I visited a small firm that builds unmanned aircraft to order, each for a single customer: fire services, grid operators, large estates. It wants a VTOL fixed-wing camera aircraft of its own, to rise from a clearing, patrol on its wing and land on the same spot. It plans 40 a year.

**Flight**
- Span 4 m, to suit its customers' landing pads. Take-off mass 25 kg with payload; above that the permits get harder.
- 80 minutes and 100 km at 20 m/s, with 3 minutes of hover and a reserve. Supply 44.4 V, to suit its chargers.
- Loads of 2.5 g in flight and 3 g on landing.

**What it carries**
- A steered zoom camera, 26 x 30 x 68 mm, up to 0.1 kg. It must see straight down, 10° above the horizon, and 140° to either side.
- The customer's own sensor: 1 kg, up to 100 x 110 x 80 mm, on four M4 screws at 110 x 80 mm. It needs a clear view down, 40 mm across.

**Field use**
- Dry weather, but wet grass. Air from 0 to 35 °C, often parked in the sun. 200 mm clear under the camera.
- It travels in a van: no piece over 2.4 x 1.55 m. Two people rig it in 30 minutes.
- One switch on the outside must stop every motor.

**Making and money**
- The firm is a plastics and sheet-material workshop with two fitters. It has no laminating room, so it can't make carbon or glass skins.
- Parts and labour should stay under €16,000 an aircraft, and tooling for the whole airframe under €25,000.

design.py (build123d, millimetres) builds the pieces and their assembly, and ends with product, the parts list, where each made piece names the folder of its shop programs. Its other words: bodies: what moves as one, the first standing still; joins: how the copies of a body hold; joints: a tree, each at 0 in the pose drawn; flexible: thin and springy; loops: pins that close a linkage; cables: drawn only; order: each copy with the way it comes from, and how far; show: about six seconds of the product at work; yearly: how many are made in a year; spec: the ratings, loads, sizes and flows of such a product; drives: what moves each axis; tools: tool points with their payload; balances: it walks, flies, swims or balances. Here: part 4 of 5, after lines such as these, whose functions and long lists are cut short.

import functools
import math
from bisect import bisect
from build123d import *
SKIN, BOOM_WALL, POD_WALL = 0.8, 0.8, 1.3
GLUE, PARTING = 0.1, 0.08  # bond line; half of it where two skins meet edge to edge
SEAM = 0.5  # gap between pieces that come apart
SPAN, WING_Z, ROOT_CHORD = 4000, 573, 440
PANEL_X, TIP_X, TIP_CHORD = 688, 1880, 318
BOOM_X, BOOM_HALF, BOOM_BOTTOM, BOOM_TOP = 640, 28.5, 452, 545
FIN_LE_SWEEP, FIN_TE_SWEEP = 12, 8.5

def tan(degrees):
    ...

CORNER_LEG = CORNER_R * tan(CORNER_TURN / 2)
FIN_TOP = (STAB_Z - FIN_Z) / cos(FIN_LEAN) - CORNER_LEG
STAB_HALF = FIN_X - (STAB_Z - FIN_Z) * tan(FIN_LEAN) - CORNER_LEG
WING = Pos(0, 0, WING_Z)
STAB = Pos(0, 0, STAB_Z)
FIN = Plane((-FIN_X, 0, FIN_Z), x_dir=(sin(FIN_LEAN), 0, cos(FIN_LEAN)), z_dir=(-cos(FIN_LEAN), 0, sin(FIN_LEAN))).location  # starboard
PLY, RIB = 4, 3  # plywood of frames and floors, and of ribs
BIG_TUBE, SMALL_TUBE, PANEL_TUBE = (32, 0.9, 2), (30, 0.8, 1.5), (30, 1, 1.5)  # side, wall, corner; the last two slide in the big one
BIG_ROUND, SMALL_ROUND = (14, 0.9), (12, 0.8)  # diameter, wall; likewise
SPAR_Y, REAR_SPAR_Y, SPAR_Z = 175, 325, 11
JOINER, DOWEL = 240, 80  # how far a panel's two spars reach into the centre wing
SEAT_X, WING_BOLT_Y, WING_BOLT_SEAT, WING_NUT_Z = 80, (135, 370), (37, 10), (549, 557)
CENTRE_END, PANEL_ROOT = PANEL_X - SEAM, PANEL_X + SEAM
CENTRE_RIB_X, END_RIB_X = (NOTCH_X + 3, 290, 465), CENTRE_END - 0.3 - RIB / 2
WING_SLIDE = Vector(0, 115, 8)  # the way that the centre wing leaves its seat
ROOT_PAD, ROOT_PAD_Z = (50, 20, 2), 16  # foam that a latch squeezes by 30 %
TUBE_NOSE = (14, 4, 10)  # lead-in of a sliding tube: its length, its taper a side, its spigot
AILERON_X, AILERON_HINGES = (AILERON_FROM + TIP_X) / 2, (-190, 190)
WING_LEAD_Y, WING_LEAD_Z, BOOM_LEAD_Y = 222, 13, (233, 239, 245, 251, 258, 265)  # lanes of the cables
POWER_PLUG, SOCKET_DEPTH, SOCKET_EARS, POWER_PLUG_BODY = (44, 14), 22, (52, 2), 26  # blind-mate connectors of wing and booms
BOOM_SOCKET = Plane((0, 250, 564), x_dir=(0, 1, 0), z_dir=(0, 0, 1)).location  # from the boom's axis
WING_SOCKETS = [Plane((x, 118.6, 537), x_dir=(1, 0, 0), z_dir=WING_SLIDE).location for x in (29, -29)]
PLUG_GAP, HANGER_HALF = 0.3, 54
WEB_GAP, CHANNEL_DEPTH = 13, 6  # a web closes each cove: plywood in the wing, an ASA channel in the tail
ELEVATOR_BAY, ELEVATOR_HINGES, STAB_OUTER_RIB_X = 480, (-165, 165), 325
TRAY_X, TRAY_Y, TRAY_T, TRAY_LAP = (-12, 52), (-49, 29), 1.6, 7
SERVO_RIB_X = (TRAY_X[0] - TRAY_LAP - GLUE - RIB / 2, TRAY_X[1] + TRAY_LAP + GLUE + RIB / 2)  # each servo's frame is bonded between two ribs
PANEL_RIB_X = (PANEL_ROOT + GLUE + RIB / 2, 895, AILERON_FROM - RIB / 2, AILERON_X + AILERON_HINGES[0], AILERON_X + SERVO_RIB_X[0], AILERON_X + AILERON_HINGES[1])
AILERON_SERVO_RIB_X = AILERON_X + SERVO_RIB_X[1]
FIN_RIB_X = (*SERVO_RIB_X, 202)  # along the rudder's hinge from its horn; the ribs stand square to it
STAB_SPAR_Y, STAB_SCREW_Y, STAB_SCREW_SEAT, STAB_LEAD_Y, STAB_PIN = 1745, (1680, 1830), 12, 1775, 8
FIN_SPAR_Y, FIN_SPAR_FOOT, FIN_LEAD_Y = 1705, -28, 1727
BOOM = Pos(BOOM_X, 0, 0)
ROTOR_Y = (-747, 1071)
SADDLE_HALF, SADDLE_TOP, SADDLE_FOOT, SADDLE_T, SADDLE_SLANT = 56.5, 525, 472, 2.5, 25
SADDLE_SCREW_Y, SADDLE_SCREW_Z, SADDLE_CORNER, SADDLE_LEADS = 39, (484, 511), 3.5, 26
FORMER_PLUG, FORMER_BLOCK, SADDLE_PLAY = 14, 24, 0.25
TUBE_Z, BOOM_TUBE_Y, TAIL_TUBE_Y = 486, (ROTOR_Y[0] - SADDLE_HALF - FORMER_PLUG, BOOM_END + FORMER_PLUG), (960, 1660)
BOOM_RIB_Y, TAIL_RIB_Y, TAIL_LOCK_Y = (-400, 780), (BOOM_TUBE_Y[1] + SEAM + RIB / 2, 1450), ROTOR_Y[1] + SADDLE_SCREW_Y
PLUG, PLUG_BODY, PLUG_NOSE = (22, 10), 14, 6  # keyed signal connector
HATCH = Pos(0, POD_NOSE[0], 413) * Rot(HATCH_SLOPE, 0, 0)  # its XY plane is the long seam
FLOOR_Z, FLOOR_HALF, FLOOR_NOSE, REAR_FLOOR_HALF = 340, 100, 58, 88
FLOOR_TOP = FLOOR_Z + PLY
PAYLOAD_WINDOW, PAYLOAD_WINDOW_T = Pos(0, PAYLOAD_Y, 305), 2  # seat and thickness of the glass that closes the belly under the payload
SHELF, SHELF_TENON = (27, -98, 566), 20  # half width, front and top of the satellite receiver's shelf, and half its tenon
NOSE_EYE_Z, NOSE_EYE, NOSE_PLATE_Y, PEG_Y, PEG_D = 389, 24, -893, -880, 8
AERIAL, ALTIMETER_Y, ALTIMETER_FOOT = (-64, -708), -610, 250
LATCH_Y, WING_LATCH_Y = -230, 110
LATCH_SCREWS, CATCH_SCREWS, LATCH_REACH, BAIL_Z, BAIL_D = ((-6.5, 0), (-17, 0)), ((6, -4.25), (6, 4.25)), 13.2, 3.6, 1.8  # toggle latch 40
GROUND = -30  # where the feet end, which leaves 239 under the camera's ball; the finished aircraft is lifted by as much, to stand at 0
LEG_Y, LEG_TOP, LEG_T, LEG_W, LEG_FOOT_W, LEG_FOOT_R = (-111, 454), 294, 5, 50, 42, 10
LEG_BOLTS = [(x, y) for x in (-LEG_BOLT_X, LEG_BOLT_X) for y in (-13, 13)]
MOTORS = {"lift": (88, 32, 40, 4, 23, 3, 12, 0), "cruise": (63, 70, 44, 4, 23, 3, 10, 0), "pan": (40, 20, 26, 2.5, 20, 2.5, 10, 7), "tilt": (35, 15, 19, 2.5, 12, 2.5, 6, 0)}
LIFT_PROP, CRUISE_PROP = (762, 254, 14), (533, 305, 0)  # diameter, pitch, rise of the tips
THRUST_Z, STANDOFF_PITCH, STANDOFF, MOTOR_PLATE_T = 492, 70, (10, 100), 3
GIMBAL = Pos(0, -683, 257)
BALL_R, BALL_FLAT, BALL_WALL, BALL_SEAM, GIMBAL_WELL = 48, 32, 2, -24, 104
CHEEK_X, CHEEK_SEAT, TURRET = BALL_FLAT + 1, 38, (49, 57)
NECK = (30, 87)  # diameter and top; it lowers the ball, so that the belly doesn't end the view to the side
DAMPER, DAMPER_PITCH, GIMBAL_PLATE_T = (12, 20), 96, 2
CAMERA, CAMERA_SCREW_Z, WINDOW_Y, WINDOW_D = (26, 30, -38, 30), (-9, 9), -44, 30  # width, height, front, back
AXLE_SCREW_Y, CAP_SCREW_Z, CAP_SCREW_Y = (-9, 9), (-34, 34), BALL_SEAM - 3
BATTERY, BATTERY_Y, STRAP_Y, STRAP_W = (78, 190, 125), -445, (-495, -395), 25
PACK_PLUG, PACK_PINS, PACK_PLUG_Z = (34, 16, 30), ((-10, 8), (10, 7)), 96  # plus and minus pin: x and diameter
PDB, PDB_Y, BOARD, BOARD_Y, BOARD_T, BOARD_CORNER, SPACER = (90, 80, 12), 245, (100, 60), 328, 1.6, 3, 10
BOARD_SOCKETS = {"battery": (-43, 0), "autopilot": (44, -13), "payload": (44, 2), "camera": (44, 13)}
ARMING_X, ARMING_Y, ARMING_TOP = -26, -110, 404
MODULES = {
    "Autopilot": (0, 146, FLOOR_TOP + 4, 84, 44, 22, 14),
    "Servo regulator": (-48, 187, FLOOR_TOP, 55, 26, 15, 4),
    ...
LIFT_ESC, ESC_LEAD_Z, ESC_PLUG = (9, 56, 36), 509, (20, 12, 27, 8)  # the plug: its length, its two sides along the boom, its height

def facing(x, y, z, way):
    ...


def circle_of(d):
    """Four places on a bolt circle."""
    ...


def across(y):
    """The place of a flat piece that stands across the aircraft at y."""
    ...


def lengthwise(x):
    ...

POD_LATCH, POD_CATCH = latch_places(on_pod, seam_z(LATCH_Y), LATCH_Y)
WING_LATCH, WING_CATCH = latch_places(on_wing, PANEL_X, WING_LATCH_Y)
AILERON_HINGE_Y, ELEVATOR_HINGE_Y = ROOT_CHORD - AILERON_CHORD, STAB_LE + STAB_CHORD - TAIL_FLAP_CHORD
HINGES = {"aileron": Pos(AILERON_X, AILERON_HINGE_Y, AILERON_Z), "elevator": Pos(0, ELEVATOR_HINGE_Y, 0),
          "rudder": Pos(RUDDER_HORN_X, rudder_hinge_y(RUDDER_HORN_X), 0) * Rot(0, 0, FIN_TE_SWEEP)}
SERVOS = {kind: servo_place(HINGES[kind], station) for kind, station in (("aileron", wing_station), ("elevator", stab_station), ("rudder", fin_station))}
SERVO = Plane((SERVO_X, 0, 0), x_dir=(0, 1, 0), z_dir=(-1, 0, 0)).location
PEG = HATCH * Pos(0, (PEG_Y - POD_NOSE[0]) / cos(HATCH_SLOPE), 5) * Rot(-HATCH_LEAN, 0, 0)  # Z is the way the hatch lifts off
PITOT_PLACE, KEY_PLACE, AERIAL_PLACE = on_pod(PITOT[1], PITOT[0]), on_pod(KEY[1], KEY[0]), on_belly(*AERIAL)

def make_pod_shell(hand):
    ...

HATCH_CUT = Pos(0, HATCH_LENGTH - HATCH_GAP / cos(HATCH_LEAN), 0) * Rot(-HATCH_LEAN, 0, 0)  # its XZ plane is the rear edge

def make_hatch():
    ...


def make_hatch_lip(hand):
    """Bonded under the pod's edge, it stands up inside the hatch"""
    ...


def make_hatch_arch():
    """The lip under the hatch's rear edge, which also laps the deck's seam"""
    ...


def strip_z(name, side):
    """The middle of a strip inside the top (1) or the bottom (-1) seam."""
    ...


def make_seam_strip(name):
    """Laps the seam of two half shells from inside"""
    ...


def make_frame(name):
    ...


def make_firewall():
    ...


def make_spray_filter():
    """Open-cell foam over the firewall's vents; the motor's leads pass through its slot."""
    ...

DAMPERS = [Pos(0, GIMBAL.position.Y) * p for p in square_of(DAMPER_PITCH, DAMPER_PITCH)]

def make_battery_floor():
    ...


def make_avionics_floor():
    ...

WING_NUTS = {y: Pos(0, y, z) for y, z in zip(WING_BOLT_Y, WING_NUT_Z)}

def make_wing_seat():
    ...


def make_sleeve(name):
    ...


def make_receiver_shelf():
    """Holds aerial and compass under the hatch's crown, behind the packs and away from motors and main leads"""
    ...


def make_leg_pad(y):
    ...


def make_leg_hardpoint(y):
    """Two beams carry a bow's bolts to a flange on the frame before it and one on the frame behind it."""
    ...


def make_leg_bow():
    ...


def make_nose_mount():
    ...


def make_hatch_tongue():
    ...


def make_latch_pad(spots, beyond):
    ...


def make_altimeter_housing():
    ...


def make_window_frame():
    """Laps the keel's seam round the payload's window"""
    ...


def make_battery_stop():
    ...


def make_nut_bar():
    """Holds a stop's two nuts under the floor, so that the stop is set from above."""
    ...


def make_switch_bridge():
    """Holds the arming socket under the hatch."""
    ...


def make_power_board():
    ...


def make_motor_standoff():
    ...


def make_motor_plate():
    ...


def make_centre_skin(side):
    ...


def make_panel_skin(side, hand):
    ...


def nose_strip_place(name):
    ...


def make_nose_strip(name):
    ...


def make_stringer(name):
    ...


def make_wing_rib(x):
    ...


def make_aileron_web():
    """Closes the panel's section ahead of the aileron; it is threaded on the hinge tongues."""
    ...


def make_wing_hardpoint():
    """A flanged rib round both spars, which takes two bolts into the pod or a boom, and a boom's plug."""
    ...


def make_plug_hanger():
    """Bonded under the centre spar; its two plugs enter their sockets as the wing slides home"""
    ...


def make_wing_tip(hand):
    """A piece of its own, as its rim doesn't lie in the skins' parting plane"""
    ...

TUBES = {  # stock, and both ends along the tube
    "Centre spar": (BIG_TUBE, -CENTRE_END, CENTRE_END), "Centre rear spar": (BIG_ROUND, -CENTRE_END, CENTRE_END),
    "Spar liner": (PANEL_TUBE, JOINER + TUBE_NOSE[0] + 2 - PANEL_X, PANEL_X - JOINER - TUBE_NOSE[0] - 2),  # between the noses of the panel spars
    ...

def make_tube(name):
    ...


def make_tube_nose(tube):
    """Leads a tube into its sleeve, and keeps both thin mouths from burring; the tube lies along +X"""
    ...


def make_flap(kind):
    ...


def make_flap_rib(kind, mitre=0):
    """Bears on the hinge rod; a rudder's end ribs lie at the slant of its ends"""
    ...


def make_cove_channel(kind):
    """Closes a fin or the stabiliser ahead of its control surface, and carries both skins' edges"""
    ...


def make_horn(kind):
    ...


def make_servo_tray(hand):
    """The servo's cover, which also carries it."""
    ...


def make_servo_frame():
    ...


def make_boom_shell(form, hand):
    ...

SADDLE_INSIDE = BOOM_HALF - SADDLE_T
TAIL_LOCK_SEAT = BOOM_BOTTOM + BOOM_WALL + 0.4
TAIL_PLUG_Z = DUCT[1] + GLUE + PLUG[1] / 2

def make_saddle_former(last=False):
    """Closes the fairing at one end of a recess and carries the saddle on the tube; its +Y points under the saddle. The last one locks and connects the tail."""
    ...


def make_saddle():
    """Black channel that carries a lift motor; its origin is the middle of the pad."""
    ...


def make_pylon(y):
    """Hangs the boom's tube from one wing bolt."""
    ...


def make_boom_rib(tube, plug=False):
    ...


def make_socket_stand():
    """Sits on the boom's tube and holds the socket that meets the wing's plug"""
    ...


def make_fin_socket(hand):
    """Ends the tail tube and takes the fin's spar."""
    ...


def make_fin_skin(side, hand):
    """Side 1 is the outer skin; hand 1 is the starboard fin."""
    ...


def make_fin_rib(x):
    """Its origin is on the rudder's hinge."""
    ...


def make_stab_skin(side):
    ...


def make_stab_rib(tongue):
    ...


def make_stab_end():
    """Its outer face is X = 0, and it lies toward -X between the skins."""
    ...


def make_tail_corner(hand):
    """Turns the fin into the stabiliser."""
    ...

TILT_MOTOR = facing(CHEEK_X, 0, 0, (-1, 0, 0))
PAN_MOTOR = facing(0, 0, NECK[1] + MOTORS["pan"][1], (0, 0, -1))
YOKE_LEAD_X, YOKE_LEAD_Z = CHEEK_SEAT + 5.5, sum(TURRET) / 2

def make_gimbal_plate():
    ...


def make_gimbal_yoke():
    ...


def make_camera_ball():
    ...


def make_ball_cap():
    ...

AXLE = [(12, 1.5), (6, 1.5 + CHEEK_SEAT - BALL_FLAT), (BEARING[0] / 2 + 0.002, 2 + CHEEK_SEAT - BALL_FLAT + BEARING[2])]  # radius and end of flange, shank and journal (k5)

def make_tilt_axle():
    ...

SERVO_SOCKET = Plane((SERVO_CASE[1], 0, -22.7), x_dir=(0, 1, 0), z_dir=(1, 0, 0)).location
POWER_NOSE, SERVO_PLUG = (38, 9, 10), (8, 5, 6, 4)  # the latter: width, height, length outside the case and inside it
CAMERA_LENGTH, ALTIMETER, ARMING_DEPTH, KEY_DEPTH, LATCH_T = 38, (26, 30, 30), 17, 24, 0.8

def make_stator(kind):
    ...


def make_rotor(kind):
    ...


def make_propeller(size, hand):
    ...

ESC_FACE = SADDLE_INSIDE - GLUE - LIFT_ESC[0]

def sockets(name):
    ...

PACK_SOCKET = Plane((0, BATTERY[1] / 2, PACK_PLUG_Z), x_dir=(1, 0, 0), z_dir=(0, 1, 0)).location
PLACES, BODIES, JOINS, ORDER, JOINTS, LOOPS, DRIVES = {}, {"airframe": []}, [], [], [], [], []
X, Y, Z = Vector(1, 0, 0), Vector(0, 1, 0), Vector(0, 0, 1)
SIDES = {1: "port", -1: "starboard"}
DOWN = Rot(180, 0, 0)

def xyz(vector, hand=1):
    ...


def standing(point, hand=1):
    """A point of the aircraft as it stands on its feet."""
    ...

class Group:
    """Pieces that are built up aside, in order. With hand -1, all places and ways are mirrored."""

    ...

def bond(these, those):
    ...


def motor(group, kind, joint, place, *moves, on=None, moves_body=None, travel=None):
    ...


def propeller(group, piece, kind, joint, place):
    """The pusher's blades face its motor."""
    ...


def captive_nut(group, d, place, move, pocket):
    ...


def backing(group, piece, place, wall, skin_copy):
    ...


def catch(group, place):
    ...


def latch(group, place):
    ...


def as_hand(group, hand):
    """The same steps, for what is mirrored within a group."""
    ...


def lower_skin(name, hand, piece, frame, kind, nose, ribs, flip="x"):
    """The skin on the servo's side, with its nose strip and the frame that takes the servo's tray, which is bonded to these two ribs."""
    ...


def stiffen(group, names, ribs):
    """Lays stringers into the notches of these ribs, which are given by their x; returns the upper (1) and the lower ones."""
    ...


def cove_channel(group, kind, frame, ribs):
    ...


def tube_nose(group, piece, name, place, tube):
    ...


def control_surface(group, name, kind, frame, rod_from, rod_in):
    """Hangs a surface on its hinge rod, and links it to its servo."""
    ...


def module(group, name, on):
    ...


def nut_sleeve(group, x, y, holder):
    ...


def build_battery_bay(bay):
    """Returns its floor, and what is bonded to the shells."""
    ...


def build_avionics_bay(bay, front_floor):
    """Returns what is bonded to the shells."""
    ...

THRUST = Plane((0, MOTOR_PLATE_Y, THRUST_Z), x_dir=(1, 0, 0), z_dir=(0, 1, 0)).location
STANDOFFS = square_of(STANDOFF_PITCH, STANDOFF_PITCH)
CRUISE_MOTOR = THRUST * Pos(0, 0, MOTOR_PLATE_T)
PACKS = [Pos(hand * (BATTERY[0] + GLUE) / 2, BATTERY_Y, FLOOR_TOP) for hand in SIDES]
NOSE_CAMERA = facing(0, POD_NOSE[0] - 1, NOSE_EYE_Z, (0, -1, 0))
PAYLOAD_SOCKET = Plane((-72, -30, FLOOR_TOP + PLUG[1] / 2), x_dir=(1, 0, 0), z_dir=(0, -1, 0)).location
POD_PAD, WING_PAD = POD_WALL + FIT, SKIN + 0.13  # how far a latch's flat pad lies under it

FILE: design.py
def build_pod(pod):
    halves = {}
    for hand, side in SIDES.items():
        half = Group(f"{side} pod half", hand)
        halves[hand] = half, half.put(f"{side.capitalize()} pod shell", Pos())
        backing(half, "Latch pad", POD_LATCH, POD_PAD, halves[hand][1])
        half.put(f"{side.capitalize()} hatch lip", HATCH, X * -30, glue=[halves[hand][1]])
    halves[1][0].put("Key switch", KEY_PLACE * Pos(0, 0, 0.03), Plane(KEY_PLACE).z_dir * 30)
    halves[1][0].fasten("Key switch nut", [KEY_PLACE * Pos(0, 0, -POD_WALL - 0.03) * DOWN], 30)
    shells = [shell for _, shell in halves.values()]
    pod.take(halves[-1][0])
    for name in ("Front keel strip", "Rear keel strip"):
        pod.put(name, Pos(0, 0, strip_z(name, -1)), Z * 20, glue=shells)
    frame = pod.put("Window frame", Pos(), Z * 20, glue=shells)
    pod.put("Payload window", PAYLOAD_WINDOW * Pos(0, 0, GLUE), Z * 20, glue=[frame])
    skeleton = Group("pod skeleton")
    floor, frames = build_battery_bay(skeleton)
    bond([*frames, *build_avionics_bay(skeleton, floor)], shells)
    pod.take(skeleton, X * 300)
    pod.put("Hatch arch", HATCH * HATCH_CUT, X * 300, glue=shells)
    mount = pod.put("Nose mount", Pos(), X * 150, glue=shells)
    pod.take(halves[1][0], X * 200)
    bond(shells[:1], shells[1:])
    receiver = Group("satellite receiver")
    module(receiver, "Satellite receiver", receiver.put("Receiver shelf", Pos(0, 0, SHELF[2] - PLY / 2), glue=["Hatch frame-1"]))
    pod.take(receiver, Y * -100, Z * 100)
    pod.put("Nose camera", NOSE_CAMERA, Y * -60, glue=[mount])
    pod.put("Aerial", AERIAL_PLACE, Plane(AERIAL_PLACE).z_dir * 20, glue=shells[1:])
    pod.put("Pitot tube", PITOT_PLACE, Plane(PITOT_PLACE).z_dir * 20, glue=shells[:1])
    housing = pod.put("Altimeter housing", Pos(), Z * -30, glue=shells)
    pod.put("Altimeter", Pos(0, ALTIMETER_Y, ALTIMETER_FOOT + 1.9), Z * -40, glue=[housing])
    for y, end in zip(LEG_Y, ("Front", "Rear")):
        pod.put(f"{end} leg pad", Pos(), Z * -20, glue=shells)
        pod.put("Leg bow", Pos(0, y, 0), Z * -20)
        pod.fasten("Cap screw M5x25", [Pos(x, y + dy, LEG_TOP - LEG_T) * DOWN for x, dy in LEG_BOLTS], 30)

    pusher = Group("pusher")
    pusher.put("Motor plate", THRUST * Pos(0, 0, MOTOR_PLATE_T / 2))
    motor(pusher, "cruise", "pusher", CRUISE_MOTOR, Y * 20)
    pusher.fasten("Cap screw M4x8", [THRUST * p * DOWN for p in circle_of(MOTORS["cruise"][2])])
    pod.take(pusher, Y * 60)
    pod.fasten("Cap screw M5x16", [CRUISE_MOTOR * p for p in STANDOFFS])


def build_gimbal():
    yoke, ball, tilt, pan = "camera yoke", "camera ball", GIMBAL * TILT_MOTOR, GIMBAL * PAN_MOTOR
    head = Group("camera head")
    shell = head.put("Camera ball", GIMBAL, body=ball)
    motor(head, "tilt", "camera tilt", tilt, X * 30, on=yoke, moves_body=ball, travel=[-90, 20])
    head.fasten("Cap screw M2.5x6", [tilt * Pos(0, 0, MOTORS["tilt"][1] + BALL_WALL) * p for p in circle_of(MOTORS["tilt"][4])], 10, body=ball)
    race = GIMBAL * facing(-BALL_FLAT, 0, 0, (1, 0, 0))
    rings = [head.place("Bearing outer ring", race, body=ball), head.place("Bearing inner ring", race, body=yoke)]
    head.enter(rings, X * -20)
    bond([shell], rings[:1])

    gimbal = Group("gimbal")
    gimbal.put("Gimbal yoke", GIMBAL, body=yoke)
    motor(gimbal, "pan", "camera pan", pan, Z * 30, moves_body=yoke, travel=[-160, 160])
    gimbal.fasten("Cap screw M2.5x8", [GIMBAL * Pos(0, 0, NECK[1] - 4) * p * DOWN for p in circle_of(MOTORS["pan"][4])], 50, body=yoke)
    gimbal.take(head, Z * -100)
    gimbal.fasten("Cap screw M2.5x8", [tilt * Pos(0, 0, CHEEK_X - CHEEK_SEAT) * p * DOWN for p in circle_of(MOTORS["tilt"][2])], body=yoke)
    flange = -CHEEK_SEAT - AXLE[0][1]
    axle_place = GIMBAL * Plane((flange, 0, 0), x_dir=(0, 0, -1), z_dir=(1, 0, 0)).location
    # The axle is pressed while the ball is empty: a horn anvil comes in through the open front and backs the bearing's inner ring.
    axle = gimbal.put("Tilt axle", axle_place, X * -25, body=yoke)
    JOINS.append([axle, rings[1], "press"])
    gimbal.put("Cable sleeve", axle_place, X * -25, glue=[axle], body=yoke)
    gimbal.fasten("Tapping screw 2.2x6.5", [GIMBAL * facing(flange, y, 0, (-1, 0, 0)) for y in AXLE_SCREW_Y], body=yoke)
    gimbal.put("Camera", GIMBAL, Y * -80, body=ball)
    gimbal.fasten("Cap screw M2.5x8", [GIMBAL * facing(0, CAMERA[3] + 4, z, (0, 1, 0)) for z in CAMERA_SCREW_Z], 30, body=ball)
    cap = gimbal.put("Ball cap", GIMBAL, Y * -30, body=ball)
    gimbal.fasten("Tapping screw 2.2x9.5", [GIMBAL * facing(0, CAP_SCREW_Y, z, (0, -1, 0)) for z in CAP_SCREW_Z], body=ball)
    gimbal.put("Window", GIMBAL * facing(0, WINDOW_Y + 2.4, 0, (0, -1, 0)), Y * -10, glue=[cap], body=ball)
    gimbal.put("Gimbal plate", Pos(pan.position) * Pos(0, 0, GIMBAL_PLATE_T / 2), Z * 20)
    gimbal.fasten("Cap screw M2.5x6", [Pos(pan.position) * Pos(0, 0, GIMBAL_PLATE_T) * p for p in circle_of(MOTORS["pan"][2])])
    return gimbal


def build_hatch():
    hatch = Group("hatch")
    shell = hatch.put("Hatch", HATCH)
    hatch.put("Hatch tongue", Pos(), Y * 40, Z * -120, glue=[shell])
    for hand in SIDES:
        backing(as_hand(hatch, hand), "Catch pad", POD_CATCH, POD_PAD, shell)
        catch(as_hand(hatch, hand), POD_CATCH)
    return hatch


def rib_name(x):
    return f"Panel rib {PANEL_RIB_X.index(x) + 1}" if x in PANEL_RIB_X else "Aileron servo rib"


def wing_hardpoint(group, x, move, spars):
    hardpoint = group.put("Wing hardpoint", WING * Pos(x, 0, 0), move, glue=spars)
    for end, y in zip(("Front", "Rear"), WING_BOLT_Y):
        group.put(f"{end} wing sleeve", Pos(x, y, 0), Z * 60, glue=[hardpoint])
    return hardpoint


def build_centre_wing():
    wing, bottom, top = (Group(f"centre wing{part}") for part in ("", " bottom", " top"))
    spars = [wing.put("Centre spar", WING * Pos(0, SPAR_Y, SPAR_Z))]
    wing.put("Spar liner", WING * Pos(0, SPAR_Y, SPAR_Z), X * 1150, glue=spars)
    ribs = [wing_hardpoint(wing, SEAT_X, X * 700, spars)]
    spars.append(wing.put("Centre rear spar", WING * Pos(0, REAR_SPAR_Y, SPAR_Z), X * 1400, glue=ribs))
    ribs.append(wing_hardpoint(wing, -SEAT_X, X * -700, spars))
    skins, notched, stiffeners = {1: top.put("Upper centre skin", WING), -1: bottom.put("Lower centre skin", WING)}, {}, []
    for hand in SIDES:
        half = as_hand(wing, hand)
        own = {x: half.put("Centre rib", WING * lengthwise(x), X * 700, glue=spars, flip="z") for x in CENTRE_RIB_X}
        notched |= {hand * x: rib for x, rib in own.items()}
        ribs += [*own.values(), wing_hardpoint(half, BOOM_X, X * 100, spars)]
        wing.put("Boom plug", Pos(hand * BOOM_X, 0, 0) * BOOM_SOCKET, Z * -40, glue=ribs[-1:])
        ribs.append(half.put("Centre end rib", WING * lengthwise(END_RIB_X), X * 20, glue=spars, flip="z"))
        half.put("Root pad", WING * lengthwise(END_RIB_X + RIB / 2) * Pos(WING_LATCH_Y, ROOT_PAD_Z), X * 10, glue=ribs[-1:])
        half.put("Signal socket", WING * lengthwise(CENTRE_END) * Pos(WING_LEAD_Y, WING_LEAD_Z), X * 30, glue=ribs[-1:])
        stiffeners.append(stiffen(half, ["Nose stringer"], own))
        backing(as_hand(top, hand), "Latch pad", WING * WING_LATCH, WING_PAD, skins[1])
        as_hand(bottom, hand).put("Centre nose strip", WING * nose_strip_place("Centre nose strip"), Z * 40, glue=skins.values())
    stiffeners.append(stiffen(wing, ["Centre stringer"], notched))
    wing.take(bottom, Z * -60)
    wing.take(top, Z * 60)
    for side, shell in skins.items():
        bond([shell], [*ribs, *(stringer for laid_in in stiffeners for stringer in laid_in[side])])
    bond([skins[1]], [skins[-1]])
    hanger = wing.put("Plug hanger", Pos(), Z * -40, glue=spars[:1])
    for socket in WING_SOCKETS:
        wing.put("Wing plug", socket, Plane(socket).z_dir * -40, glue=[hanger])
    return wing


def build_panel(hand):
    side, root = SIDES[hand], PANEL_RIB_X[0]
    panel, front, rear = Group(f"{side} panel", hand), WING * Pos(0, SPAR_Y, SPAR_Z), WING * Pos(0, REAR_SPAR_Y, SPAR_Z)
    spars = {"Panel spar": panel.put("Panel spar", front, flip="y")}
    ribs = {root: panel.put(rib_name(root), WING * lengthwise(root), X * 820, glue=spars.values(), flip="z")}
    spars["Panel rear spar"] = panel.put("Panel rear spar", rear, X * 200, glue=ribs.values(), flip="y")
    for x in sorted((*PANEL_RIB_X[1:], AILERON_SERVO_RIB_X)):
        ribs[x] = panel.put(rib_name(x), WING * lengthwise(x), X * (TIP_X - x), glue=[spar for name, spar in spars.items() if x < TUBES[name][2]], flip="z")
    web = panel.put("Aileron web", WING * across(AILERON_HINGE_Y - WEB_GAP - RIB / 2), Y * 40, glue=[rib for x, rib in ribs.items() if x >= PANEL_RIB_X[2]], flip="z")
    stiffeners = stiffen(panel, ["Panel stringer", "Root stringer"], ribs)
    tube_nose(panel, "Square tube nose", "Panel spar", front, spars["Panel spar"])
    tube_nose(panel, "Round tube nose", "Panel rear spar", rear, spars["Panel rear spar"])
    panel.put("Signal plug", WING * lengthwise(PANEL_ROOT) * Pos(WING_LEAD_Y, WING_LEAD_Z), X * -30, glue=[ribs[root]])
    bottom, lower, nose = lower_skin(f"{side} panel", hand, f"{side.capitalize()} lower panel skin", WING, "aileron", "Panel nose strip", [ribs[AILERON_X + x] for x in SERVO_RIB_X])
    top = Group(f"{side} panel top", hand)
    upper = top.put(f"{side.capitalize()} upper panel skin", WING, glue=[lower, nose, *stiffeners[1]])
    backing(top, "Catch pad", WING * WING_CATCH, WING_PAD, upper)
    panel.take(bottom, Z * -60)
    panel.take(top, Z * 60)
    bond([lower, upper], [web, *ribs.values()])
    bond([lower], stiffeners[-1])
    catch(panel, WING * WING_CATCH)
    control_surface(panel, f"{side} aileron", "aileron", WING, 1, [ribs[PANEL_RIB_X[2]]])
    panel.put(f"{side.capitalize()} wing tip", WING, X * 30, glue=[lower, upper])
    return panel


def rotor_name(hand, y):
    return f"{'front' if y < 0 else 'rear'} {SIDES[hand]} rotor"


def tube_place(hand):
    return Pos(hand * BOOM_X, 0, TUBE_Z) * Rot(0, 0, 90)


def signal_place(hand, y):
    return Plane((hand * BOOM_X, y, TAIL_PLUG_Z), x_dir=(-1, 0, 0), z_dir=(0, 1, 0)).location


def station_place(hand, y):
    """A saddle's +Y points toward the wing, from where its leads come."""
    return Pos(hand * BOOM_X, y, SADDLE_TOP) * Rot(0, 0, 0 if y < 0 else 180)


def close_fairing(boom, at, form, inside, strips):
    """Both half shells, and between them the strips (name, side) that lap their seams."""
    left = boom.put(f"Left {form} shell", at, X * 50, glue=inside)
    laps = [boom.put(name, at * Pos(0, 0, strip_z(name, side)), X * -50, glue=[left]) for name, side in strips]
    boom.put(f"Right {form} shell", at, X * -50, glue=[*inside, left, *laps])


def build_boom(hand):
    """Both booms are made of the same pieces."""
    at, boom = Pos(hand * BOOM_X, 0, 0), Group(f"{SIDES[hand]} boom")
    tube = boom.put("Boom tube", tube_place(hand))
    inside = []
    for way, pylon_y, rib_y, rotor_y, end in zip((-1, 1), WING_BOLT_Y, BOOM_RIB_Y, ROTOR_Y, ("Front", "Rear")):
        inside.append(boom.put(f"{end} pylon", at, Y * way * 1000, glue=[tube]))
        nut_sleeve(boom, hand * BOOM_X, pylon_y, inside[-1])
        captive_nut(boom, 5, at * WING_NUTS[pylon_y], Y * 20, inside[-1])
        inside.append(boom.put("Boom rib", at * across(rib_y), Y * way * 500))
        for edge in (-way, way):
            former = boom.put("Tail former" if way == edge == 1 else "Saddle former", at * Pos(0, rotor_y + edge * SADDLE_HALF, 0) * Rot(0, 0, 90 + 90 * edge), Y * way * 200, glue=[tube])
            for x in (-1, 1):
                boom.fasten("Insert M3x5", [at * facing(x * (SADDLE_INSIDE - SADDLE_PLAY), rotor_y + edge * SADDLE_SCREW_Y, z, (x, 0, 0)) for z in SADDLE_SCREW_Z], press=former)
    boom.fasten("Insert M4x6", [at * Pos(0, TAIL_LOCK_Y, TAIL_LOCK_SEAT) * DOWN], press=former)
    boom.put("Signal socket", signal_place(hand, BOOM_TUBE_Y[1]), Y * 30, glue=[former])
    stand = boom.put("Socket stand", at, Z * 60, glue=[tube])
    boom.put("Boom socket", at * BOOM_SOCKET, Z * 30, glue=[stand])
    close_fairing(boom, at, "boom", inside, (("Boom keel strip", -1), ("Front crown strip", 1), ("Rear crown strip", 1)))
    for y in ROTOR_Y:
        pad, station = station_place(hand, y), Group(rotor_name(hand, y))
        saddle = station.put("Saddle", pad)
        motor(station, "lift", station.name, pad, Z * 20)
        station.fasten("Cap screw M4x8", [pad * Pos(0, 0, -SADDLE_T) * p * DOWN for p in circle_of(MOTORS["lift"][2])])
        controller = station.put("Lift controller", pad, Z * -60, glue=[saddle])
        JOINS.append([station.put("Controller plug", pad, Plane(pad).x_dir * -8, Z * -60), controller, "press"])
        boom.take(station, Z * 80)
        for x in (-1, 1):
            boom.fasten("Button screw M3x8", [at * facing(x * BOOM_HALF, y + dy, z, (x, 0, 0)) for dy in (-SADDLE_SCREW_Y, SADDLE_SCREW_Y) for z in SADDLE_SCREW_Z])
    return boom


def build_tail_side(hand):
    side, at = SIDES[hand].capitalize(), Pos(hand * BOOM_X, 0, 0)
    fin, along, out = Group(f"{SIDES[hand]} fin", -hand), Plane(FIN).x_dir, Plane(FIN).z_dir
    spar = fin.put("Fin spar", FIN * Pos(0, FIN_SPAR_Y, 0), flip="z")
    ribs = [fin.put(f"{name} fin rib", FIN * HINGES["rudder"] * lengthwise(x), along * 400, flip="z") for name, x in zip(("Lower", "Middle", "Upper"), FIN_RIB_X)]
    bond([spar], ribs[:2])
    channel = cove_channel(fin, "rudder", FIN, ribs)
    inner_group, inner, nose = lower_skin(fin.name, -hand, f"{side} inner fin skin", FIN, "rudder", "Fin nose strip", ribs[:2], "z")
    fin.take(inner_group, out * -40)
    outer = fin.put(f"{side} outer fin skin", FIN, out * 40, glue=[inner, nose], flip="z")
    bond([inner, outer], [channel, *ribs])
    control_surface(fin, f"{SIDES[hand]} rudder", "rudder", FIN, -1, [])
    fin.put(f"{side} tail corner", STAB * Pos(-STAB_HALF, 0, 0), along * 30, glue=[inner, outer])

    boom = Group(f"{SIDES[hand]} tail boom")
    tube = boom.put("Tail tube", tube_place(hand))
    inside = [boom.put("Tail boom rib", at * across(TAIL_RIB_Y[1]), Y * -550)]
    plug_rib = boom.put("Tail plug rib", at * across(TAIL_RIB_Y[0]), Y * -550, glue=[tube])
    tube_nose(boom, "Square tube nose", "Tail tube", tube_place(hand), tube)
    boom.put("Signal plug", signal_place(hand, BOOM_TUBE_Y[1] + SEAM), Y * -30, glue=[plug_rib])
    inside.append(boom.put(f"{side} fin socket", at, Y * 60, glue=[tube, spar]))
    close_fairing(boom, at, "tail boom", inside, (("Tail boom strip", -1), ("Tail boom strip", 1)))
    as_hand(boom, -hand).take(fin, along * 80)
    return boom


def build_tail():
    tail = Group("tail")
    spar = tail.put("Stabiliser spar", STAB * Pos(0, STAB_SPAR_Y, 0))
    ribs, ends = [tail.put("Stabiliser bay rib", STAB * lengthwise(x), X * math.copysign(550, x), glue=[spar]) for x in SERVO_RIB_X], []
    for hand in SIDES:
        half = as_hand(tail, hand)
        ribs += [half.put(name, STAB * lengthwise(x), X * 400, flip="z") for name, x in (("Stabiliser rib", ELEVATOR_HINGES[1]), ("Stabiliser bay rib", STAB_OUTER_RIB_X))]
        ends.append(half.put("Stabiliser end", STAB * Pos(STAB_HALF, 0, 0), X * 60, flip="z"))
        half.fasten("Insert M4x8", [STAB * facing(STAB_HALF, y, 0, (1, 0, 0)) for y in STAB_SCREW_Y], press=ends[-1])
    channel = cove_channel(tail, "elevator", STAB, ribs)
    bottom, lower, nose = lower_skin("stabiliser", 1, "Lower stabiliser skin", STAB, "elevator", "Stabiliser nose strip", ribs[:2])
    tail.take(bottom, Z * -40)
    upper = tail.put("Upper stabiliser skin", STAB, Z * 40, glue=[lower, nose])
    bond([lower, upper], [channel, *ribs, *ends])
    control_surface(tail, "elevator", "elevator", STAB, 1, ends[:1])
    for hand in SIDES:
        tail.take(build_tail_side(hand), X * hand * 40)
        as_hand(tail, hand).fasten("Cap screw M4x20", [STAB * facing(STAB_HALF + STAB_SCREW_SEAT, y, 0, (1, 0, 0)) for y in STAB_SCREW_Y], 40)
    return tail


def wing_bolts(group, x):
    for y, seat, screw in zip(WING_BOLT_Y, WING_BOLT_SEAT, ("Cap screw M5x70", "Cap screw M5x35")):
        group.fasten("Washer M5", [WING * Pos(x, y, seat)])
        group.fasten(screw, [WING * Pos(x, y, seat + 1)], 80)


def build_aircraft():
    aircraft = Group("aircraft")
    build_pod(aircraft)
    aircraft.take(build_gimbal(), Z * 200)
    aircraft.fasten("Cap screw M3x8", [Pos(0, 0, FLOOR_TOP + DAMPER[1] + GIMBAL_PLATE_T) * p for p in DAMPERS])
    aircraft.take(build_centre_wing(), WING_SLIDE, Z * 100)
    for hand in SIDES:
        wing_bolts(aircraft, hand * SEAT_X)
        aircraft.take(build_boom(hand), Z * -60)
        wing_bolts(aircraft, hand * BOOM_X)
    aircraft.take(build_tail(), Y * 220)
    for hand in SIDES:
        side = as_hand(aircraft, hand)
        side.fasten("Button screw M4x25", [BOOM * Pos(0, TAIL_LOCK_Y, TAIL_LOCK_SEAT) * DOWN], 30)
        side.take(build_panel(hand), X * (JOINER + TUBE_NOSE[0] + 20))
        latch(side, WING * WING_LATCH)
    for hand in SIDES:  # the propellers go on before the packs are plugged in
        for y in ROTOR_Y:  # diagonal rotors turn the same way
            propeller(aircraft, "Left lift propeller" if hand * y > 0 else "Right lift propeller", "lift", rotor_name(hand, y), Pos(hand * BOOM_X, y, SADDLE_TOP) * Rot(0, 0, 90))
    propeller(aircraft, "Pusher propeller", "cruise", "pusher", CRUISE_MOTOR)
    packs = [aircraft.put("Battery", place, Z * 300) for place in PACKS]
    for y in STRAP_Y:
        strap = aircraft.place("Battery strap", Pos(0, y, FLOOR_Z))
        aircraft.enter([strap], in_place="threaded")
        JOINS.extend([strap, held, "tie"] for held in (*packs, "Battery floor-1"))
    for pack, place in zip(packs, PACKS):
        aircraft.fasten("Battery plug", [place * PACK_SOCKET], press=pack)
    aircraft.take(build_hatch(), Plane(PEG).z_dir * 20, Z * 250)
    for hand in SIDES:
        latch(as_hand(aircraft, hand), POD_LATCH)
    ORDER.extend(aircraft.steps)


build_aircraft()


# ---------------------------------------------------------------- wiring
MAIN, PACK, POWER, PHASE = 8.4, 6.5, 4.4, 3.5  # 6, 8, 12 and 14 AWG silicone wire
PAIR, SERVO_LEAD, HOSE = 4.4, 2.8, 4  # two cores of 16 AWG; three, or two, of 20 AWG; silicone tube
SIGNAL, COAX, FINE = 2.4, 1.6, 1.1  # 2 to 6 cores; micro-coaxial bundle; 26 AWG, or an encoder's fine cores
BEND = 3.3  # diameters
PDB_TOP, BOARD_TOP = FLOOR_TOP + SPACER + PDB[2], FLOOR_TOP + SPACER + BOARD_T
POLES = ("red rubber", "black rubber")


def lead(d, *corners, finish="black rubber", hand=1, bodies=()):
    """A cable through these corners, each rounded; bodies carry the corners from the last one back."""
    points = [Vector(corner) for corner in corners]
    on = ["airframe"] * (len(points) - len(bodies)) + list(reversed(bodies))
    ways = [(b - a).normalized() for a, b in zip(points, points[1:])]
    through = [(on[0], points[0], ways[0])]
    for body_name, point, before, after in zip(on[1:], points[1:], ways, ways[1:]):
        back = max(BEND * d * tan(before.get_angle(after) / 2), 2)
        through += [(body_name, point - before * back, before), (body_name, point + after * back, after)]
    through.append((on[-1], points[-1], ways[-1]))
    return {"d": d, "finish": finish, "through": [[name, standing(point, hand), xyz(way, hand)] for name, point, way in through]}


def port(name, k=0):
    x, y, z, _, _, high, _ = MODULES[name]
    return Vector(x, y, z + high) + Vector(*sockets(name)[k])


def pdb(x, y):
    return Vector(x, PDB_Y + y, PDB_TOP)


def board(name):
    return Vector(*BOARD_SOCKETS[name]) + Vector(0, BOARD_Y, BOARD_TOP)


def patch(d, a, b, z, *via, finish="black rubber"):
    """Up from one socket, along at the height z, and down into the other."""
    return lead(d, a, (a.X, a.Y, z), *((x, y, z) for x, y in via), (b.X, b.Y, z), b, finish=finish)


def past_batteries(x):
    return (x, -565), (x, 60)


def servo_lead(kind, frame):
    """From the lane ahead of a servo round it to its plug, with slack enough to draw the tray out and unplug it."""
    plug = (SERVO * SERVO_SOCKET * Pos(0, 0, SERVO_PLUG[2])).position
    lane, side, back = TRAY_Y[0] - 4, TRAY_X[1] + 3.5, TRAY_Y[1] - 2
    return [(frame * SERVOS[kind] * Pos(x, y)).position for x, y in ((-32, lane), (side, lane), (side, back), (plug.X, back), (plug.X, plug.Y))]


def main_lead(d, corners, lane, x, finish):
    """Plus and minus run side by side, low under the compass, and then past the payload to the distribution board."""
    low, high = FLOOR_TOP + 9, 434
    return lead(d, *corners, (lane, -38, low), (lane, 0, low), (lane, 62, high), (lane, 120 + lane / 2, high), (x, pdb(x, -27).Y, high), pdb(x, -27), finish=finish)


def pod_cables():
    top, under = FLOOR_TOP + PACK_PLUG_Z, FLOOR_TOP + 9
    plus, minus = ([(place * PACK_SOCKET * Pos(x, 0, PACK_PLUG[2])).position for place in reversed(PACKS)] for x, _ in PACK_PINS)
    fuses, link = [port("Main fuse", k) for k in (0, 1)], [Vector(ARMING_X + dx, ARMING_Y, ARMING_TOP - ARMING_DEPTH) for dx in (-8, 8)]
    key, pitot = (KEY_PLACE * Pos(0, 0, 0.03 - KEY_DEPTH)).position, (PITOT_PLACE * Pos(0, 0, -8)).position
    airspeed, nose, camera_in = port("Airspeed sensor", 1), port("Gimbal controller", 7), port("Gimbal controller", 3)
    satellite, autopilot = port("Satellite receiver"), port("Autopilot", 4)
    payload = [(PAYLOAD_SOCKET * Pos(dx, 0, -PLUG_BODY)).position for dx in (-4, 4)]
    gimbal, phases = lambda x, z: GIMBAL.position + Vector(x, 0, z), [Y * (k - 1.5) * FINE for k in range(4)]  # three phases and the encoder
    into_yoke = lambda way, z: [camera_in, (camera_in.X, camera_in.Y, z), (0, GIMBAL.position.Y, z), gimbal(0, YOKE_LEAD_Z), gimbal(way * YOKE_LEAD_X, YOKE_LEAD_Z), gimbal(way * YOKE_LEAD_X, 0)]
    from_payload = lambda d, start, end, z, turn: lead(d, start, (start.X, 20, start.Z), (start.X, 60, z), (start.X, turn, z), (end.X, end.Y, z), end)
    return [
        *(lead(PACK, pin, pin + Y * 40, (fuse.X, fuse.Y, top), fuse, finish=POLES[0]) for pin, fuse in zip(plus, fuses)),
        lead(MAIN, (link[0].X, fuses[0].Y + MODULES["Main fuse"][4] / 2, under), (link[0].X, ARMING_Y, under), link[0], finish=POLES[0]),
        main_lead(MAIN, [link[1], (link[1].X, ARMING_Y, under), (link[1].X, -60, under)], 58, -12, POLES[0]),
        *(main_lead(PACK, [pin, pin + Y * 15, (x, -220, under + 20), (x, -170, under), (x, y, under)], lane, end, POLES[1])
          for pin, x, y, lane, end in zip(minus, (22, 30), (-85, -95), (68, 76), (2, 12))),
        lead(SIGNAL, key, (84, key.Y, key.Z), (84, 190, 412), pdb(26, -27) + Z * (412 - PDB_TOP), pdb(26, -27)),
        *(patch(POWER, pdb(x, 27), port("Cruise controller", k), 396, finish=pole) for x, k, pole in zip((-14, -6), (1, 2), POLES)),
        *(lead(POWER, port("Cruise controller", k), (x, MODULES["Cruise controller"][1], THRUST_Z), CRUISE_MOTOR.position + X * x) for k, x in ((3, -7), (4, 0), (5, 7))),
        patch(SIGNAL, port("Autopilot", 5), port("Cruise controller", 0), 418, (62, 170), (62, 330)),
        patch(PAIR, pdb(-24, 27), board("battery"), 388),
        patch(SERVO_LEAD, board("autopilot"), port("Autopilot", 3), 406, (56, 280), (56, 146), (14, 146)),
        patch(SERVO_LEAD, board("camera"), port("Gimbal controller", 6), 392, (84, 300), *reversed(past_batteries(96))),
        patch(PAIR, pdb(-26, -27), port("Servo regulator", 0), 386),
        patch(SERVO_LEAD, port("Servo regulator", 1), port("Autopilot", 8), 394),
        patch(SIGNAL, pdb(-3, -19), port("Autopilot", 10), 384),
        patch(SIGNAL, port("Telemetry radio", 0), port("Autopilot", 11), 384),
        patch(SIGNAL, port("Gimbal controller", 2), port("Telemetry radio", 2), 382, *past_batteries(90), (90, 170)),
        patch(SIGNAL, port("Control receiver"), port("Autopilot", 0), 382),
        patch(SIGNAL, port("Airspeed sensor", 0), port("Autopilot", 6), 382),
        lead(SIGNAL, satellite, satellite + Z * 12, (42, satellite.Y, satellite.Z + 12), (42, satellite.Y, 560), (42, -30, 560), (60, 55, 500), (60, 100, 448), (autopilot.X, autopilot.Y, 448), autopilot),
        patch(SIGNAL, port("Gimbal controller", 4), port("Autopilot", 1), 382, *past_batteries(-90)),
        from_payload(SERVO_LEAD, payload[0], board("payload"), 412, 300),
        from_payload(SIGNAL, payload[1], port("Autopilot", 9), 404, 100),
        patch(SIGNAL, Vector(0, ALTIMETER_Y, ALTIMETER_FOOT + 1.9 + ALTIMETER[2]), port("Autopilot", 2), 388, *past_batteries(-96)),
        patch(SIGNAL, (AERIAL_PLACE * Pos(0, 0, -8)).position, port("Telemetry radio", 1), 398, *past_batteries(-102)),
        lead(HOSE, pitot, (104, pitot.Y, pitot.Z), (104, 60, pitot.Z), (airspeed.X, airspeed.Y, pitot.Z), airspeed, finish="clear"),
        lead(SIGNAL, NOSE_CAMERA.position + Y * CAMERA_LENGTH, (0, -850, NOSE_EYE_Z), (-35, GIMBAL.position.Y, NOSE_EYE_Z), (nose.X, nose.Y, NOSE_EYE_Z), nose),
        # The gimbal's leads are threaded with bare crimp contacts, and their housings clipped on afterwards.
        *(patch(FINE, port("Gimbal controller", 1) + aside, (GIMBAL * PAN_MOTOR).position + X * -6 + aside, 378) for aside in phases),
        *(lead(FINE, *(Vector(corner) + aside for corner in (*into_yoke(1, 392), gimbal(CHEEK_X, 0))), bodies=["camera yoke"] * 4) for aside in phases),
        lead(COAX, *into_yoke(-1, 396), gimbal(-CAMERA[0] / 2, 0), bodies=["camera ball"] + ["camera yoke"] * 3)]


WING_LEADS = [(POWER, POLES[0]), (POWER, POLES[1]), (POWER, POLES[0]), (POWER, POLES[1]), (PAIR, POLES[1]), (SIGNAL, POLES[1]), (SERVO_LEAD, POLES[1])]


def wing_pin(k, z):
    """The place of one of these leads on the port connector, so far along the wing's way out."""
    return (WING_SOCKETS[0] * Pos((k - 3) * 5.5, 0, z)).position


def side_cables(hand):
    """From the pod to one boom's plug and wing panel, and up one fin, drawn for the port side."""
    lane_z, plug_y = WING_Z + WING_LEAD_Z, BOOM_TUBE_Y[1] + SEAM + PLUG_BODY
    to_port = lambda point, side=-1: Vector(xyz(Vector(point), side))
    up_fin = lambda dx, y: [(BOOM_X + dx, plug_y, TAIL_PLUG_Z), (BOOM_X + dx, 1200, TAIL_PLUG_Z), (BOOM_X + dx, 1400, 514), (BOOM_X - 10 + dx, 1640, 514),
                            (BOOM_X - 12 + dx / 2, y, 514), to_port((FIN * Pos(40, y)).position)]
    sources = [*((pdb(wing_pin(k, 0).X, 17), 480) for k in range(4)), (to_port(port("Servo regulator", 3 if hand > 0 else 2), hand), 458), (port("Autopilot", 13), 468)]
    cables = []
    for k, ((d, finish), (source, z)) in enumerate(zip(WING_LEADS, sources)):
        bend = wing_pin(k, -SOCKET_DEPTH - 18)
        cables.append(lead(d, wing_pin(k, -SOCKET_DEPTH), bend, (bend.X, bend.Y, z), (bend.X, 125, z), (source.X, source.Y, z), source, finish=finish, hand=hand))
    for k, ((d, finish), y) in enumerate(zip(WING_LEADS, (*BOOM_LEAD_Y, WING_LEAD_Y))):
        start, end = wing_pin(k, PLUG_GAP + POWER_PLUG_BODY), CENTRE_END - PLUG_BODY if y == WING_LEAD_Y else BOOM_X - POWER_PLUG[1] / 2
        cables.append(lead(d, start, (start.X, y, start.Z), (start.X, y, lane_z), (end, y, lane_z), finish=finish, hand=hand))
    cables += [lead(SERVO_LEAD, (PANEL_ROOT + PLUG_BODY, WING_LEAD_Y, lane_z), (PANEL_RIB_X[2], WING_LEAD_Y, lane_z), *servo_lead("aileron", WING), hand=hand),
               lead(SERVO_LEAD, *up_fin(0, FIN_LEAD_Y + 6), *map(to_port, servo_lead("rudder", FIN)), hand=hand)]
    if hand < 0:
        over_the_top = [to_port((FIN * Pos(x, y)).position) for x, y in ((200, FIN_LEAD_Y - 5), (FIN_TOP - 30, STAB_LEAD_Y), (FIN_TOP + CORNER_LEG, STAB_LEAD_Y))]
        cables.append(lead(SERVO_LEAD, *up_fin(-4, FIN_LEAD_Y - 5), *over_the_top, *map(to_port, servo_lead("elevator", STAB)), hand=hand))
    return cables


def boom_cables(hand):
    """From a boom's socket to both controllers and to the tail. A loop in a controller's leads pays out 95 mm as its saddle is lifted."""
    cables, socket, loop, shift = [], BOOM_SOCKET.position, 30, 14.5
    for rotor_y, pylon_y in zip(ROTOR_Y, WING_BOLT_Y):
        way = math.copysign(1, rotor_y)
        spot = lambda x, y, z: (hand * BOOM_X - way * x, y, z)
        start, coil = socket.Y + way * POWER_PLUG[0] / 2, rotor_y - way * 130
        down = lambda x, z, lane, lane_z: [spot(x, start, z), spot(x, start + way * 12, z), spot(lane, pylon_y - way * 22, lane_z)]
        for d, finish, x, z, lane in ((POWER, POLES[0], -4.5, 547, -12.5), (POWER, POLES[1], 0.3, 547, -7.5), (SIGNAL, POLES[1], 4.5, 547, -3)):
            turns = [spot(lane + shift * k / 3, coil + way * dy * loop / 2, ESC_LEAD_Z + dz * loop) for k, (dy, dz) in enumerate(((1, 0), (1, 1), (-1, 1), (-1, 0)))]
            cables.append(lead(d, *down(x, z, lane, ESC_LEAD_Z), *turns, spot(lane + shift, rotor_y - way * ESC_PLUG[2], ESC_LEAD_Z), finish=finish))
        for y in (-9, -4.5, 0):
            corners = ((ESC_FACE, ESC_LEAD_Z - SADDLE_TOP), (ESC_FACE - 12, ESC_LEAD_Z - SADDLE_TOP), (ESC_FACE - 12, 0))
            cables.append(lead(PHASE, *((station_place(hand, rotor_y) * Pos(x, y, z)).position for x, z in corners)))
    for d, x, lane, past in ((PAIR, 2, -6.5, -18.5), (SIGNAL, -3, -11, -23)):  # to the tail: over the rear controller's leads, and round their loop
        cables.append(lead(d, *down(x, 553, lane, 516), spot(lane, coil - 110, 516), spot(past, coil - 50, 516), spot(past, coil + 20, TAIL_PLUG_Z), spot(lane, coil + 52, TAIL_PLUG_Z),
                           spot(lane, rotor_y, TAIL_PLUG_Z), spot(lane + 5, rotor_y + 35, TAIL_PLUG_Z), spot(lane + 5, BOOM_TUBE_Y[1] - PLUG_BODY, TAIL_PLUG_Z)))
    return cables

def laid(piece, name):
    return [Pos(0, 0, -GROUND) * place * piece for place in PLACES[name]]


if __name__ == "__main__":
    assembly = Compound(children=[
        *laid(make_pod_shell(1), "Port pod shell"),  # Port pod shell
        *laid(make_pod_shell(-1), "Starboard pod shell"),  # Starboard pod shell
        *laid(make_hatch(), "Hatch"),  # Hatch
        *laid(make_hatch_lip(1), "Port hatch lip"),  # Port hatch lip
        *laid(make_hatch_lip(-1), "Starboard hatch lip"),  # Starboard hatch lip
        *laid(make_hatch_arch(), "Hatch arch"),  # Hatch arch
        *laid(make_frame("Nose frame"), "Nose frame"),  # Nose frame
        *laid(make_frame("Camera frame"), "Camera frame"),  # Camera frame
        *laid(make_frame("Battery frame"), "Battery frame"),  # Battery frame
        *laid(make_frame("Leg frame"), "Leg frame"),  # Leg frame
        *laid(make_frame("Hatch frame"), "Hatch frame"),  # Hatch frame
        *laid(make_frame("Wing frame"), "Wing frame"),  # Wing frame
        *laid(make_frame("Cowl frame"), "Cowl frame"),  # Cowl frame
        *laid(make_firewall(), "Firewall"),  # Firewall
        *laid(make_battery_floor(), "Battery floor"),  # Battery floor
        *laid(make_avionics_floor(), "Avionics floor"),  # Avionics floor
        *laid(make_wing_seat(), "Wing seat"),  # Wing seat
        *laid(make_leg_pad(LEG_Y[0]), "Front leg pad"),  # Front leg pad
        *laid(make_leg_hardpoint(LEG_Y[0]), "Front leg hardpoint"),  # Front leg hardpoint
        *laid(make_pylon(WING_BOLT_Y[0]), "Front pylon"),  # Front pylon
        *laid(make_leg_pad(LEG_Y[1]), "Rear leg pad"),  # Rear leg pad
        *laid(make_leg_hardpoint(LEG_Y[1]), "Rear leg hardpoint"),  # Rear leg hardpoint
        *laid(make_pylon(WING_BOLT_Y[1]), "Rear pylon"),  # Rear pylon
        *laid(make_leg_bow(), "Leg bow"),  # Leg bow
        *laid(make_nose_mount(), "Nose mount"),  # Nose mount
        *laid(make_hatch_tongue(), "Hatch tongue"),  # Hatch tongue
        *laid(make_switch_bridge(), "Switch bridge"),  # Switch bridge
        *laid(make_receiver_shelf(), "Receiver shelf"),  # Receiver shelf
        *laid(make_wing_hardpoint(), "Wing hardpoint"),  # Wing hardpoint
        *laid(make_plug_hanger(), "Plug hanger"),  # Plug hanger
        *laid(make_socket_stand(), "Socket stand"),  # Socket stand
        *laid(make_sleeve("Front wing sleeve"), "Front wing sleeve"),  # Front wing sleeve
        *laid(make_sleeve("Rear wing sleeve"), "Rear wing sleeve"),  # Rear wing sleeve
        *laid(make_sleeve("Front nut sleeve"), "Front nut sleeve"),  # Front nut sleeve
        *laid(make_sleeve("Rear nut sleeve"), "Rear nut sleeve"),  # Rear nut sleeve
        *laid(make_sleeve("Firewall sleeve"), "Firewall sleeve"),  # Firewall sleeve
        *laid(make_latch_pad(LATCH_SCREWS, 3.3), "Latch pad"),  # Latch pad
        *laid(make_latch_pad(CATCH_SCREWS, 9), "Catch pad"),  # Catch pad
        *laid(make_altimeter_housing(), "Altimeter housing"),  # Altimeter housing
        *laid(make_window_frame(), "Window frame"),  # Window frame
        *laid(make_battery_stop(), "Battery stop"),  # Battery stop
        *laid(make_power_board(), "Power board"),  # Power board
        *laid(make_motor_standoff(), "Motor standoff"),  # Motor standoff
        *laid(make_motor_plate(), "Motor plate"),  # Motor plate
        *laid(make_centre_skin(1), "Upper centre skin"),  # Upper centre skin
        *laid(make_stab_skin(1), "Upper stabiliser skin"),  # Upper stabiliser skin
        *laid(make_centre_skin(-1), "Lower centre skin"),  # Lower centre skin
        *laid(make_stab_skin(-1), "Lower stabiliser skin"),  # Lower stabiliser skin
        *laid(make_panel_skin(1, 1), "Port upper panel skin"),  # Port upper panel skin
        *laid(make_panel_skin(-1, 1), "Port lower panel skin"),  # Port lower panel skin
        *laid(make_fin_skin(1, -1), "Port outer fin skin"),  # Port outer fin skin
        *laid(make_fin_skin(-1, -1), "Port inner fin skin"),  # Port inner fin skin
        *laid(make_wing_tip(1), "Port wing tip"),  # Port wing tip
        *laid(make_tail_corner(1), "Port tail corner"),  # Port tail corner
        *laid(make_fin_socket(1), "Port fin socket"),  # Port fin socket
        *laid(make_panel_skin(1, -1), "Starboard upper panel skin"),  # Starboard upper panel skin
        *laid(make_panel_skin(-1, -1), "Starboard lower panel skin"),  # Starboard lower panel skin
        *laid(make_fin_skin(1, 1), "Starboard outer fin skin"),  # Starboard outer fin skin
        *laid(make_fin_skin(-1, 1), "Starboard inner fin skin"),  # Starboard inner fin skin
        *laid(make_wing_tip(-1), "Starboard wing tip"),  # Starboard wing tip
        *laid(make_tail_corner(-1), "Starboard tail corner"),  # Starboard tail corner
        *laid(make_fin_socket(-1), "Starboard fin socket"),  # Starboard fin socket
        *laid(make_wing_rib(CENTRE_RIB_X[0]), "Centre rib"),  # Centre rib
        *laid(make_wing_rib(END_RIB_X), "Centre end rib"),  # Centre end rib
        *laid(make_wing_rib(PANEL_RIB_X[0]), "Panel rib 1"),  # Panel rib 1
        *laid(make_wing_rib(PANEL_RIB_X[1]), "Panel rib 2"),  # Panel rib 2
        *laid(make_wing_rib(PANEL_RIB_X[2]), "Panel rib 3"),  # Panel rib 3
        *laid(make_wing_rib(PANEL_RIB_X[3]), "Panel rib 4"),  # Panel rib 4
        *laid(make_wing_rib(PANEL_RIB_X[4]), "Panel rib 5"),  # Panel rib 5
        *laid(make_wing_rib(PANEL_RIB_X[5]), "Panel rib 6"),  # Panel rib 6
        *laid(make_wing_rib(AILERON_SERVO_RIB_X), "Aileron servo rib"),  # Aileron servo rib
        *laid(make_aileron_web(), "Aileron web"),  # Aileron web
        *laid(make_stringer("Centre stringer"), "Centre stringer"),  # Centre stringer
        *laid(make_stringer("Nose stringer"), "Nose stringer"),  # Nose stringer
        *laid(make_stringer("Panel stringer"), "Panel stringer"),  # Panel stringer
        *laid(make_stringer("Root stringer"), "Root stringer"),  # Root stringer
        *laid(make_nose_strip("Centre nose strip"), "Centre nose strip"),  # Centre nose strip
        *laid(make_nose_strip("Panel nose strip"), "Panel nose strip"),  # Panel nose strip
        *laid(make_nose_strip("Stabiliser nose strip"), "Stabiliser nose strip"),  # Stabiliser nose strip
        *laid(make_nose_strip("Fin nose strip"), "Fin nose strip"),  # Fin nose strip
        *laid(make_seam_strip("Front keel strip"), "Front keel strip"),  # Front keel strip
        *laid(make_seam_strip("Rear keel strip"), "Rear keel strip"),  # Rear keel strip
        *laid(make_seam_strip("Boom keel strip"), "Boom keel strip"),  # Boom keel strip
        *laid(make_seam_strip("Front crown strip"), "Front crown strip"),  # Front crown strip
        *laid(make_seam_strip("Rear crown strip"), "Rear crown strip"),  # Rear crown strip
        *laid(make_seam_strip("Tail boom strip"), "Tail boom strip"),  # Tail boom strip
        *laid(make_tube("Centre spar"), "Centre spar"),  # Centre spar
        *laid(make_tube("Spar liner"), "Spar liner"),  # Spar liner
        *laid(make_tube("Centre rear spar"), "Centre rear spar"),  # Centre rear spar
        *laid(make_tube("Panel spar"), "Panel spar"),  # Panel spar
        *laid(make_tube("Panel rear spar"), "Panel rear spar"),  # Panel rear spar
        *laid(make_tube("Boom tube"), "Boom tube"),  # Boom tube
        *laid(make_tube("Tail tube"), "Tail tube"),  # Tail tube
        *laid(make_tube("Stabiliser spar"), "Stabiliser spar"),  # Stabiliser spar
        *laid(make_tube("Fin spar"), "Fin spar"),  # Fin spar
        *laid(make_tube_nose(PANEL_TUBE), "Square tube nose"),  # Square tube nose
        *laid(make_tube_nose(SMALL_ROUND), "Round tube nose"),  # Round tube nose
        *laid(make_flap("aileron"), "Aileron"),  # Aileron
        *laid(make_tube("Aileron hinge rod"), "Aileron hinge rod"),  # Aileron hinge rod
        *laid(make_flap("elevator"), "Elevator"),  # Elevator
        *laid(make_tube("Elevator hinge rod"), "Elevator hinge rod"),  # Elevator hinge rod
        *laid(make_flap("rudder"), "Rudder"),  # Rudder
        *laid(make_tube("Rudder hinge rod"), "Rudder hinge rod"),  # Rudder hinge rod
        *laid(make_flap_rib("aileron"), "Aileron rib"),  # Aileron rib
        *laid(make_flap_rib("elevator"), "Tail flap rib"),  # Tail flap rib
        *laid(make_flap_rib("rudder", FIN_TE_SWEEP), "Rudder end rib"),  # Rudder end rib
        *laid(make_cove_channel("elevator"), "Elevator cove channel"),  # Elevator cove channel
        *laid(make_cove_channel("rudder"), "Rudder cove channel"),  # Rudder cove channel
        *laid(make_horn("aileron"), "Aileron horn"),  # Aileron horn
        *laid(make_horn("elevator"), "Tail horn"),  # Tail horn
        *laid(make_servo_tray(1), "Servo tray A"),  # Servo tray A
        *laid(make_servo_tray(-1), "Servo tray B"),  # Servo tray B
        *laid(make_servo_frame(), "Servo frame"),  # Servo frame
        *laid(make_boom_shell("boom", 1), "Left boom shell"),  # Left boom shell
        *laid(make_boom_shell("tail boom", 1), "Left tail boom shell"),  # Left tail boom shell
        *laid(make_boom_shell("boom", -1), "Right boom shell"),  # Right boom shell
        *laid(make_boom_shell("tail boom", -1), "Right tail boom shell"),  # Right tail boom shell
        *laid(make_saddle_former(), "Saddle former"),  # Saddle former
        *laid(make_saddle_former(last=True), "Tail former"),  # Tail former
        *laid(make_saddle(), "Saddle"),  # Saddle
        *laid(make_boom_rib(BIG_TUBE), "Boom rib"),  # Boom rib
        *laid(make_boom_rib(SMALL_TUBE), "Tail boom rib"),  # Tail boom rib
        *laid(make_boom_rib(SMALL_TUBE, plug=True), "Tail plug rib"),  # Tail plug rib
        *laid(make_fin_rib(FIN_RIB_X[0]), "Lower fin rib"),  # Lower fin rib
        *laid(make_fin_rib(FIN_RIB_X[1]), "Middle fin rib"),  # Middle fin rib
        *laid(make_fin_rib(FIN_RIB_X[2]), "Upper fin rib"),  # Upper fin rib
        *laid(make_stab_rib(tongue=True), "Stabiliser rib"),  # Stabiliser rib
        *laid(make_stab_rib(tongue=False), "Stabiliser bay rib"),  # Stabiliser bay rib
        *laid(make_stab_end(), "Stabiliser end"),  # Stabiliser end
        *laid(make_gimbal_plate(), "Gimbal plate"),  # Gimbal plate
        *laid(make_gimbal_yoke(), "Gimbal yoke"),  # Gimbal yoke
        *laid(make_camera_ball(), "Camera ball"),  # Camera ball
        *laid(make_ball_cap(), "Ball cap"),  # Ball cap
        *laid(make_tilt_axle(), "Tilt axle"),  # Tilt axle
        *laid(make_nut_bar(), "Nut bar"),  # Nut bar
        *laid(make_spray_filter(), "Spray filter"),  # Spray filter
        *laid(make_stator("lift"), "Lift motor stator"),  # Lift motor stator
        *laid(make_rotor("lift"), "Lift motor rotor"),  # Lift motor rotor
        *laid(make_stator("cruise"), "Cruise motor stator"),  # Cruise motor stator
        *laid(make_rotor("cruise"), "Cruise motor rotor"),  # Cruise motor rotor
        *laid(make_stator("pan"), "Pan motor stator"),  # Pan motor stator
        *laid(make_rotor("pan"), "Pan motor rotor"),  # Pan motor rotor
        *laid(make_stator("tilt"), "Tilt motor stator"),  # Tilt motor stator
        *laid(make_rotor("tilt"), "Tilt motor rotor"),  # Tilt motor rotor
        *laid(make_propeller(LIFT_PROP, 1), "Left lift propeller"),  # Left lift propeller
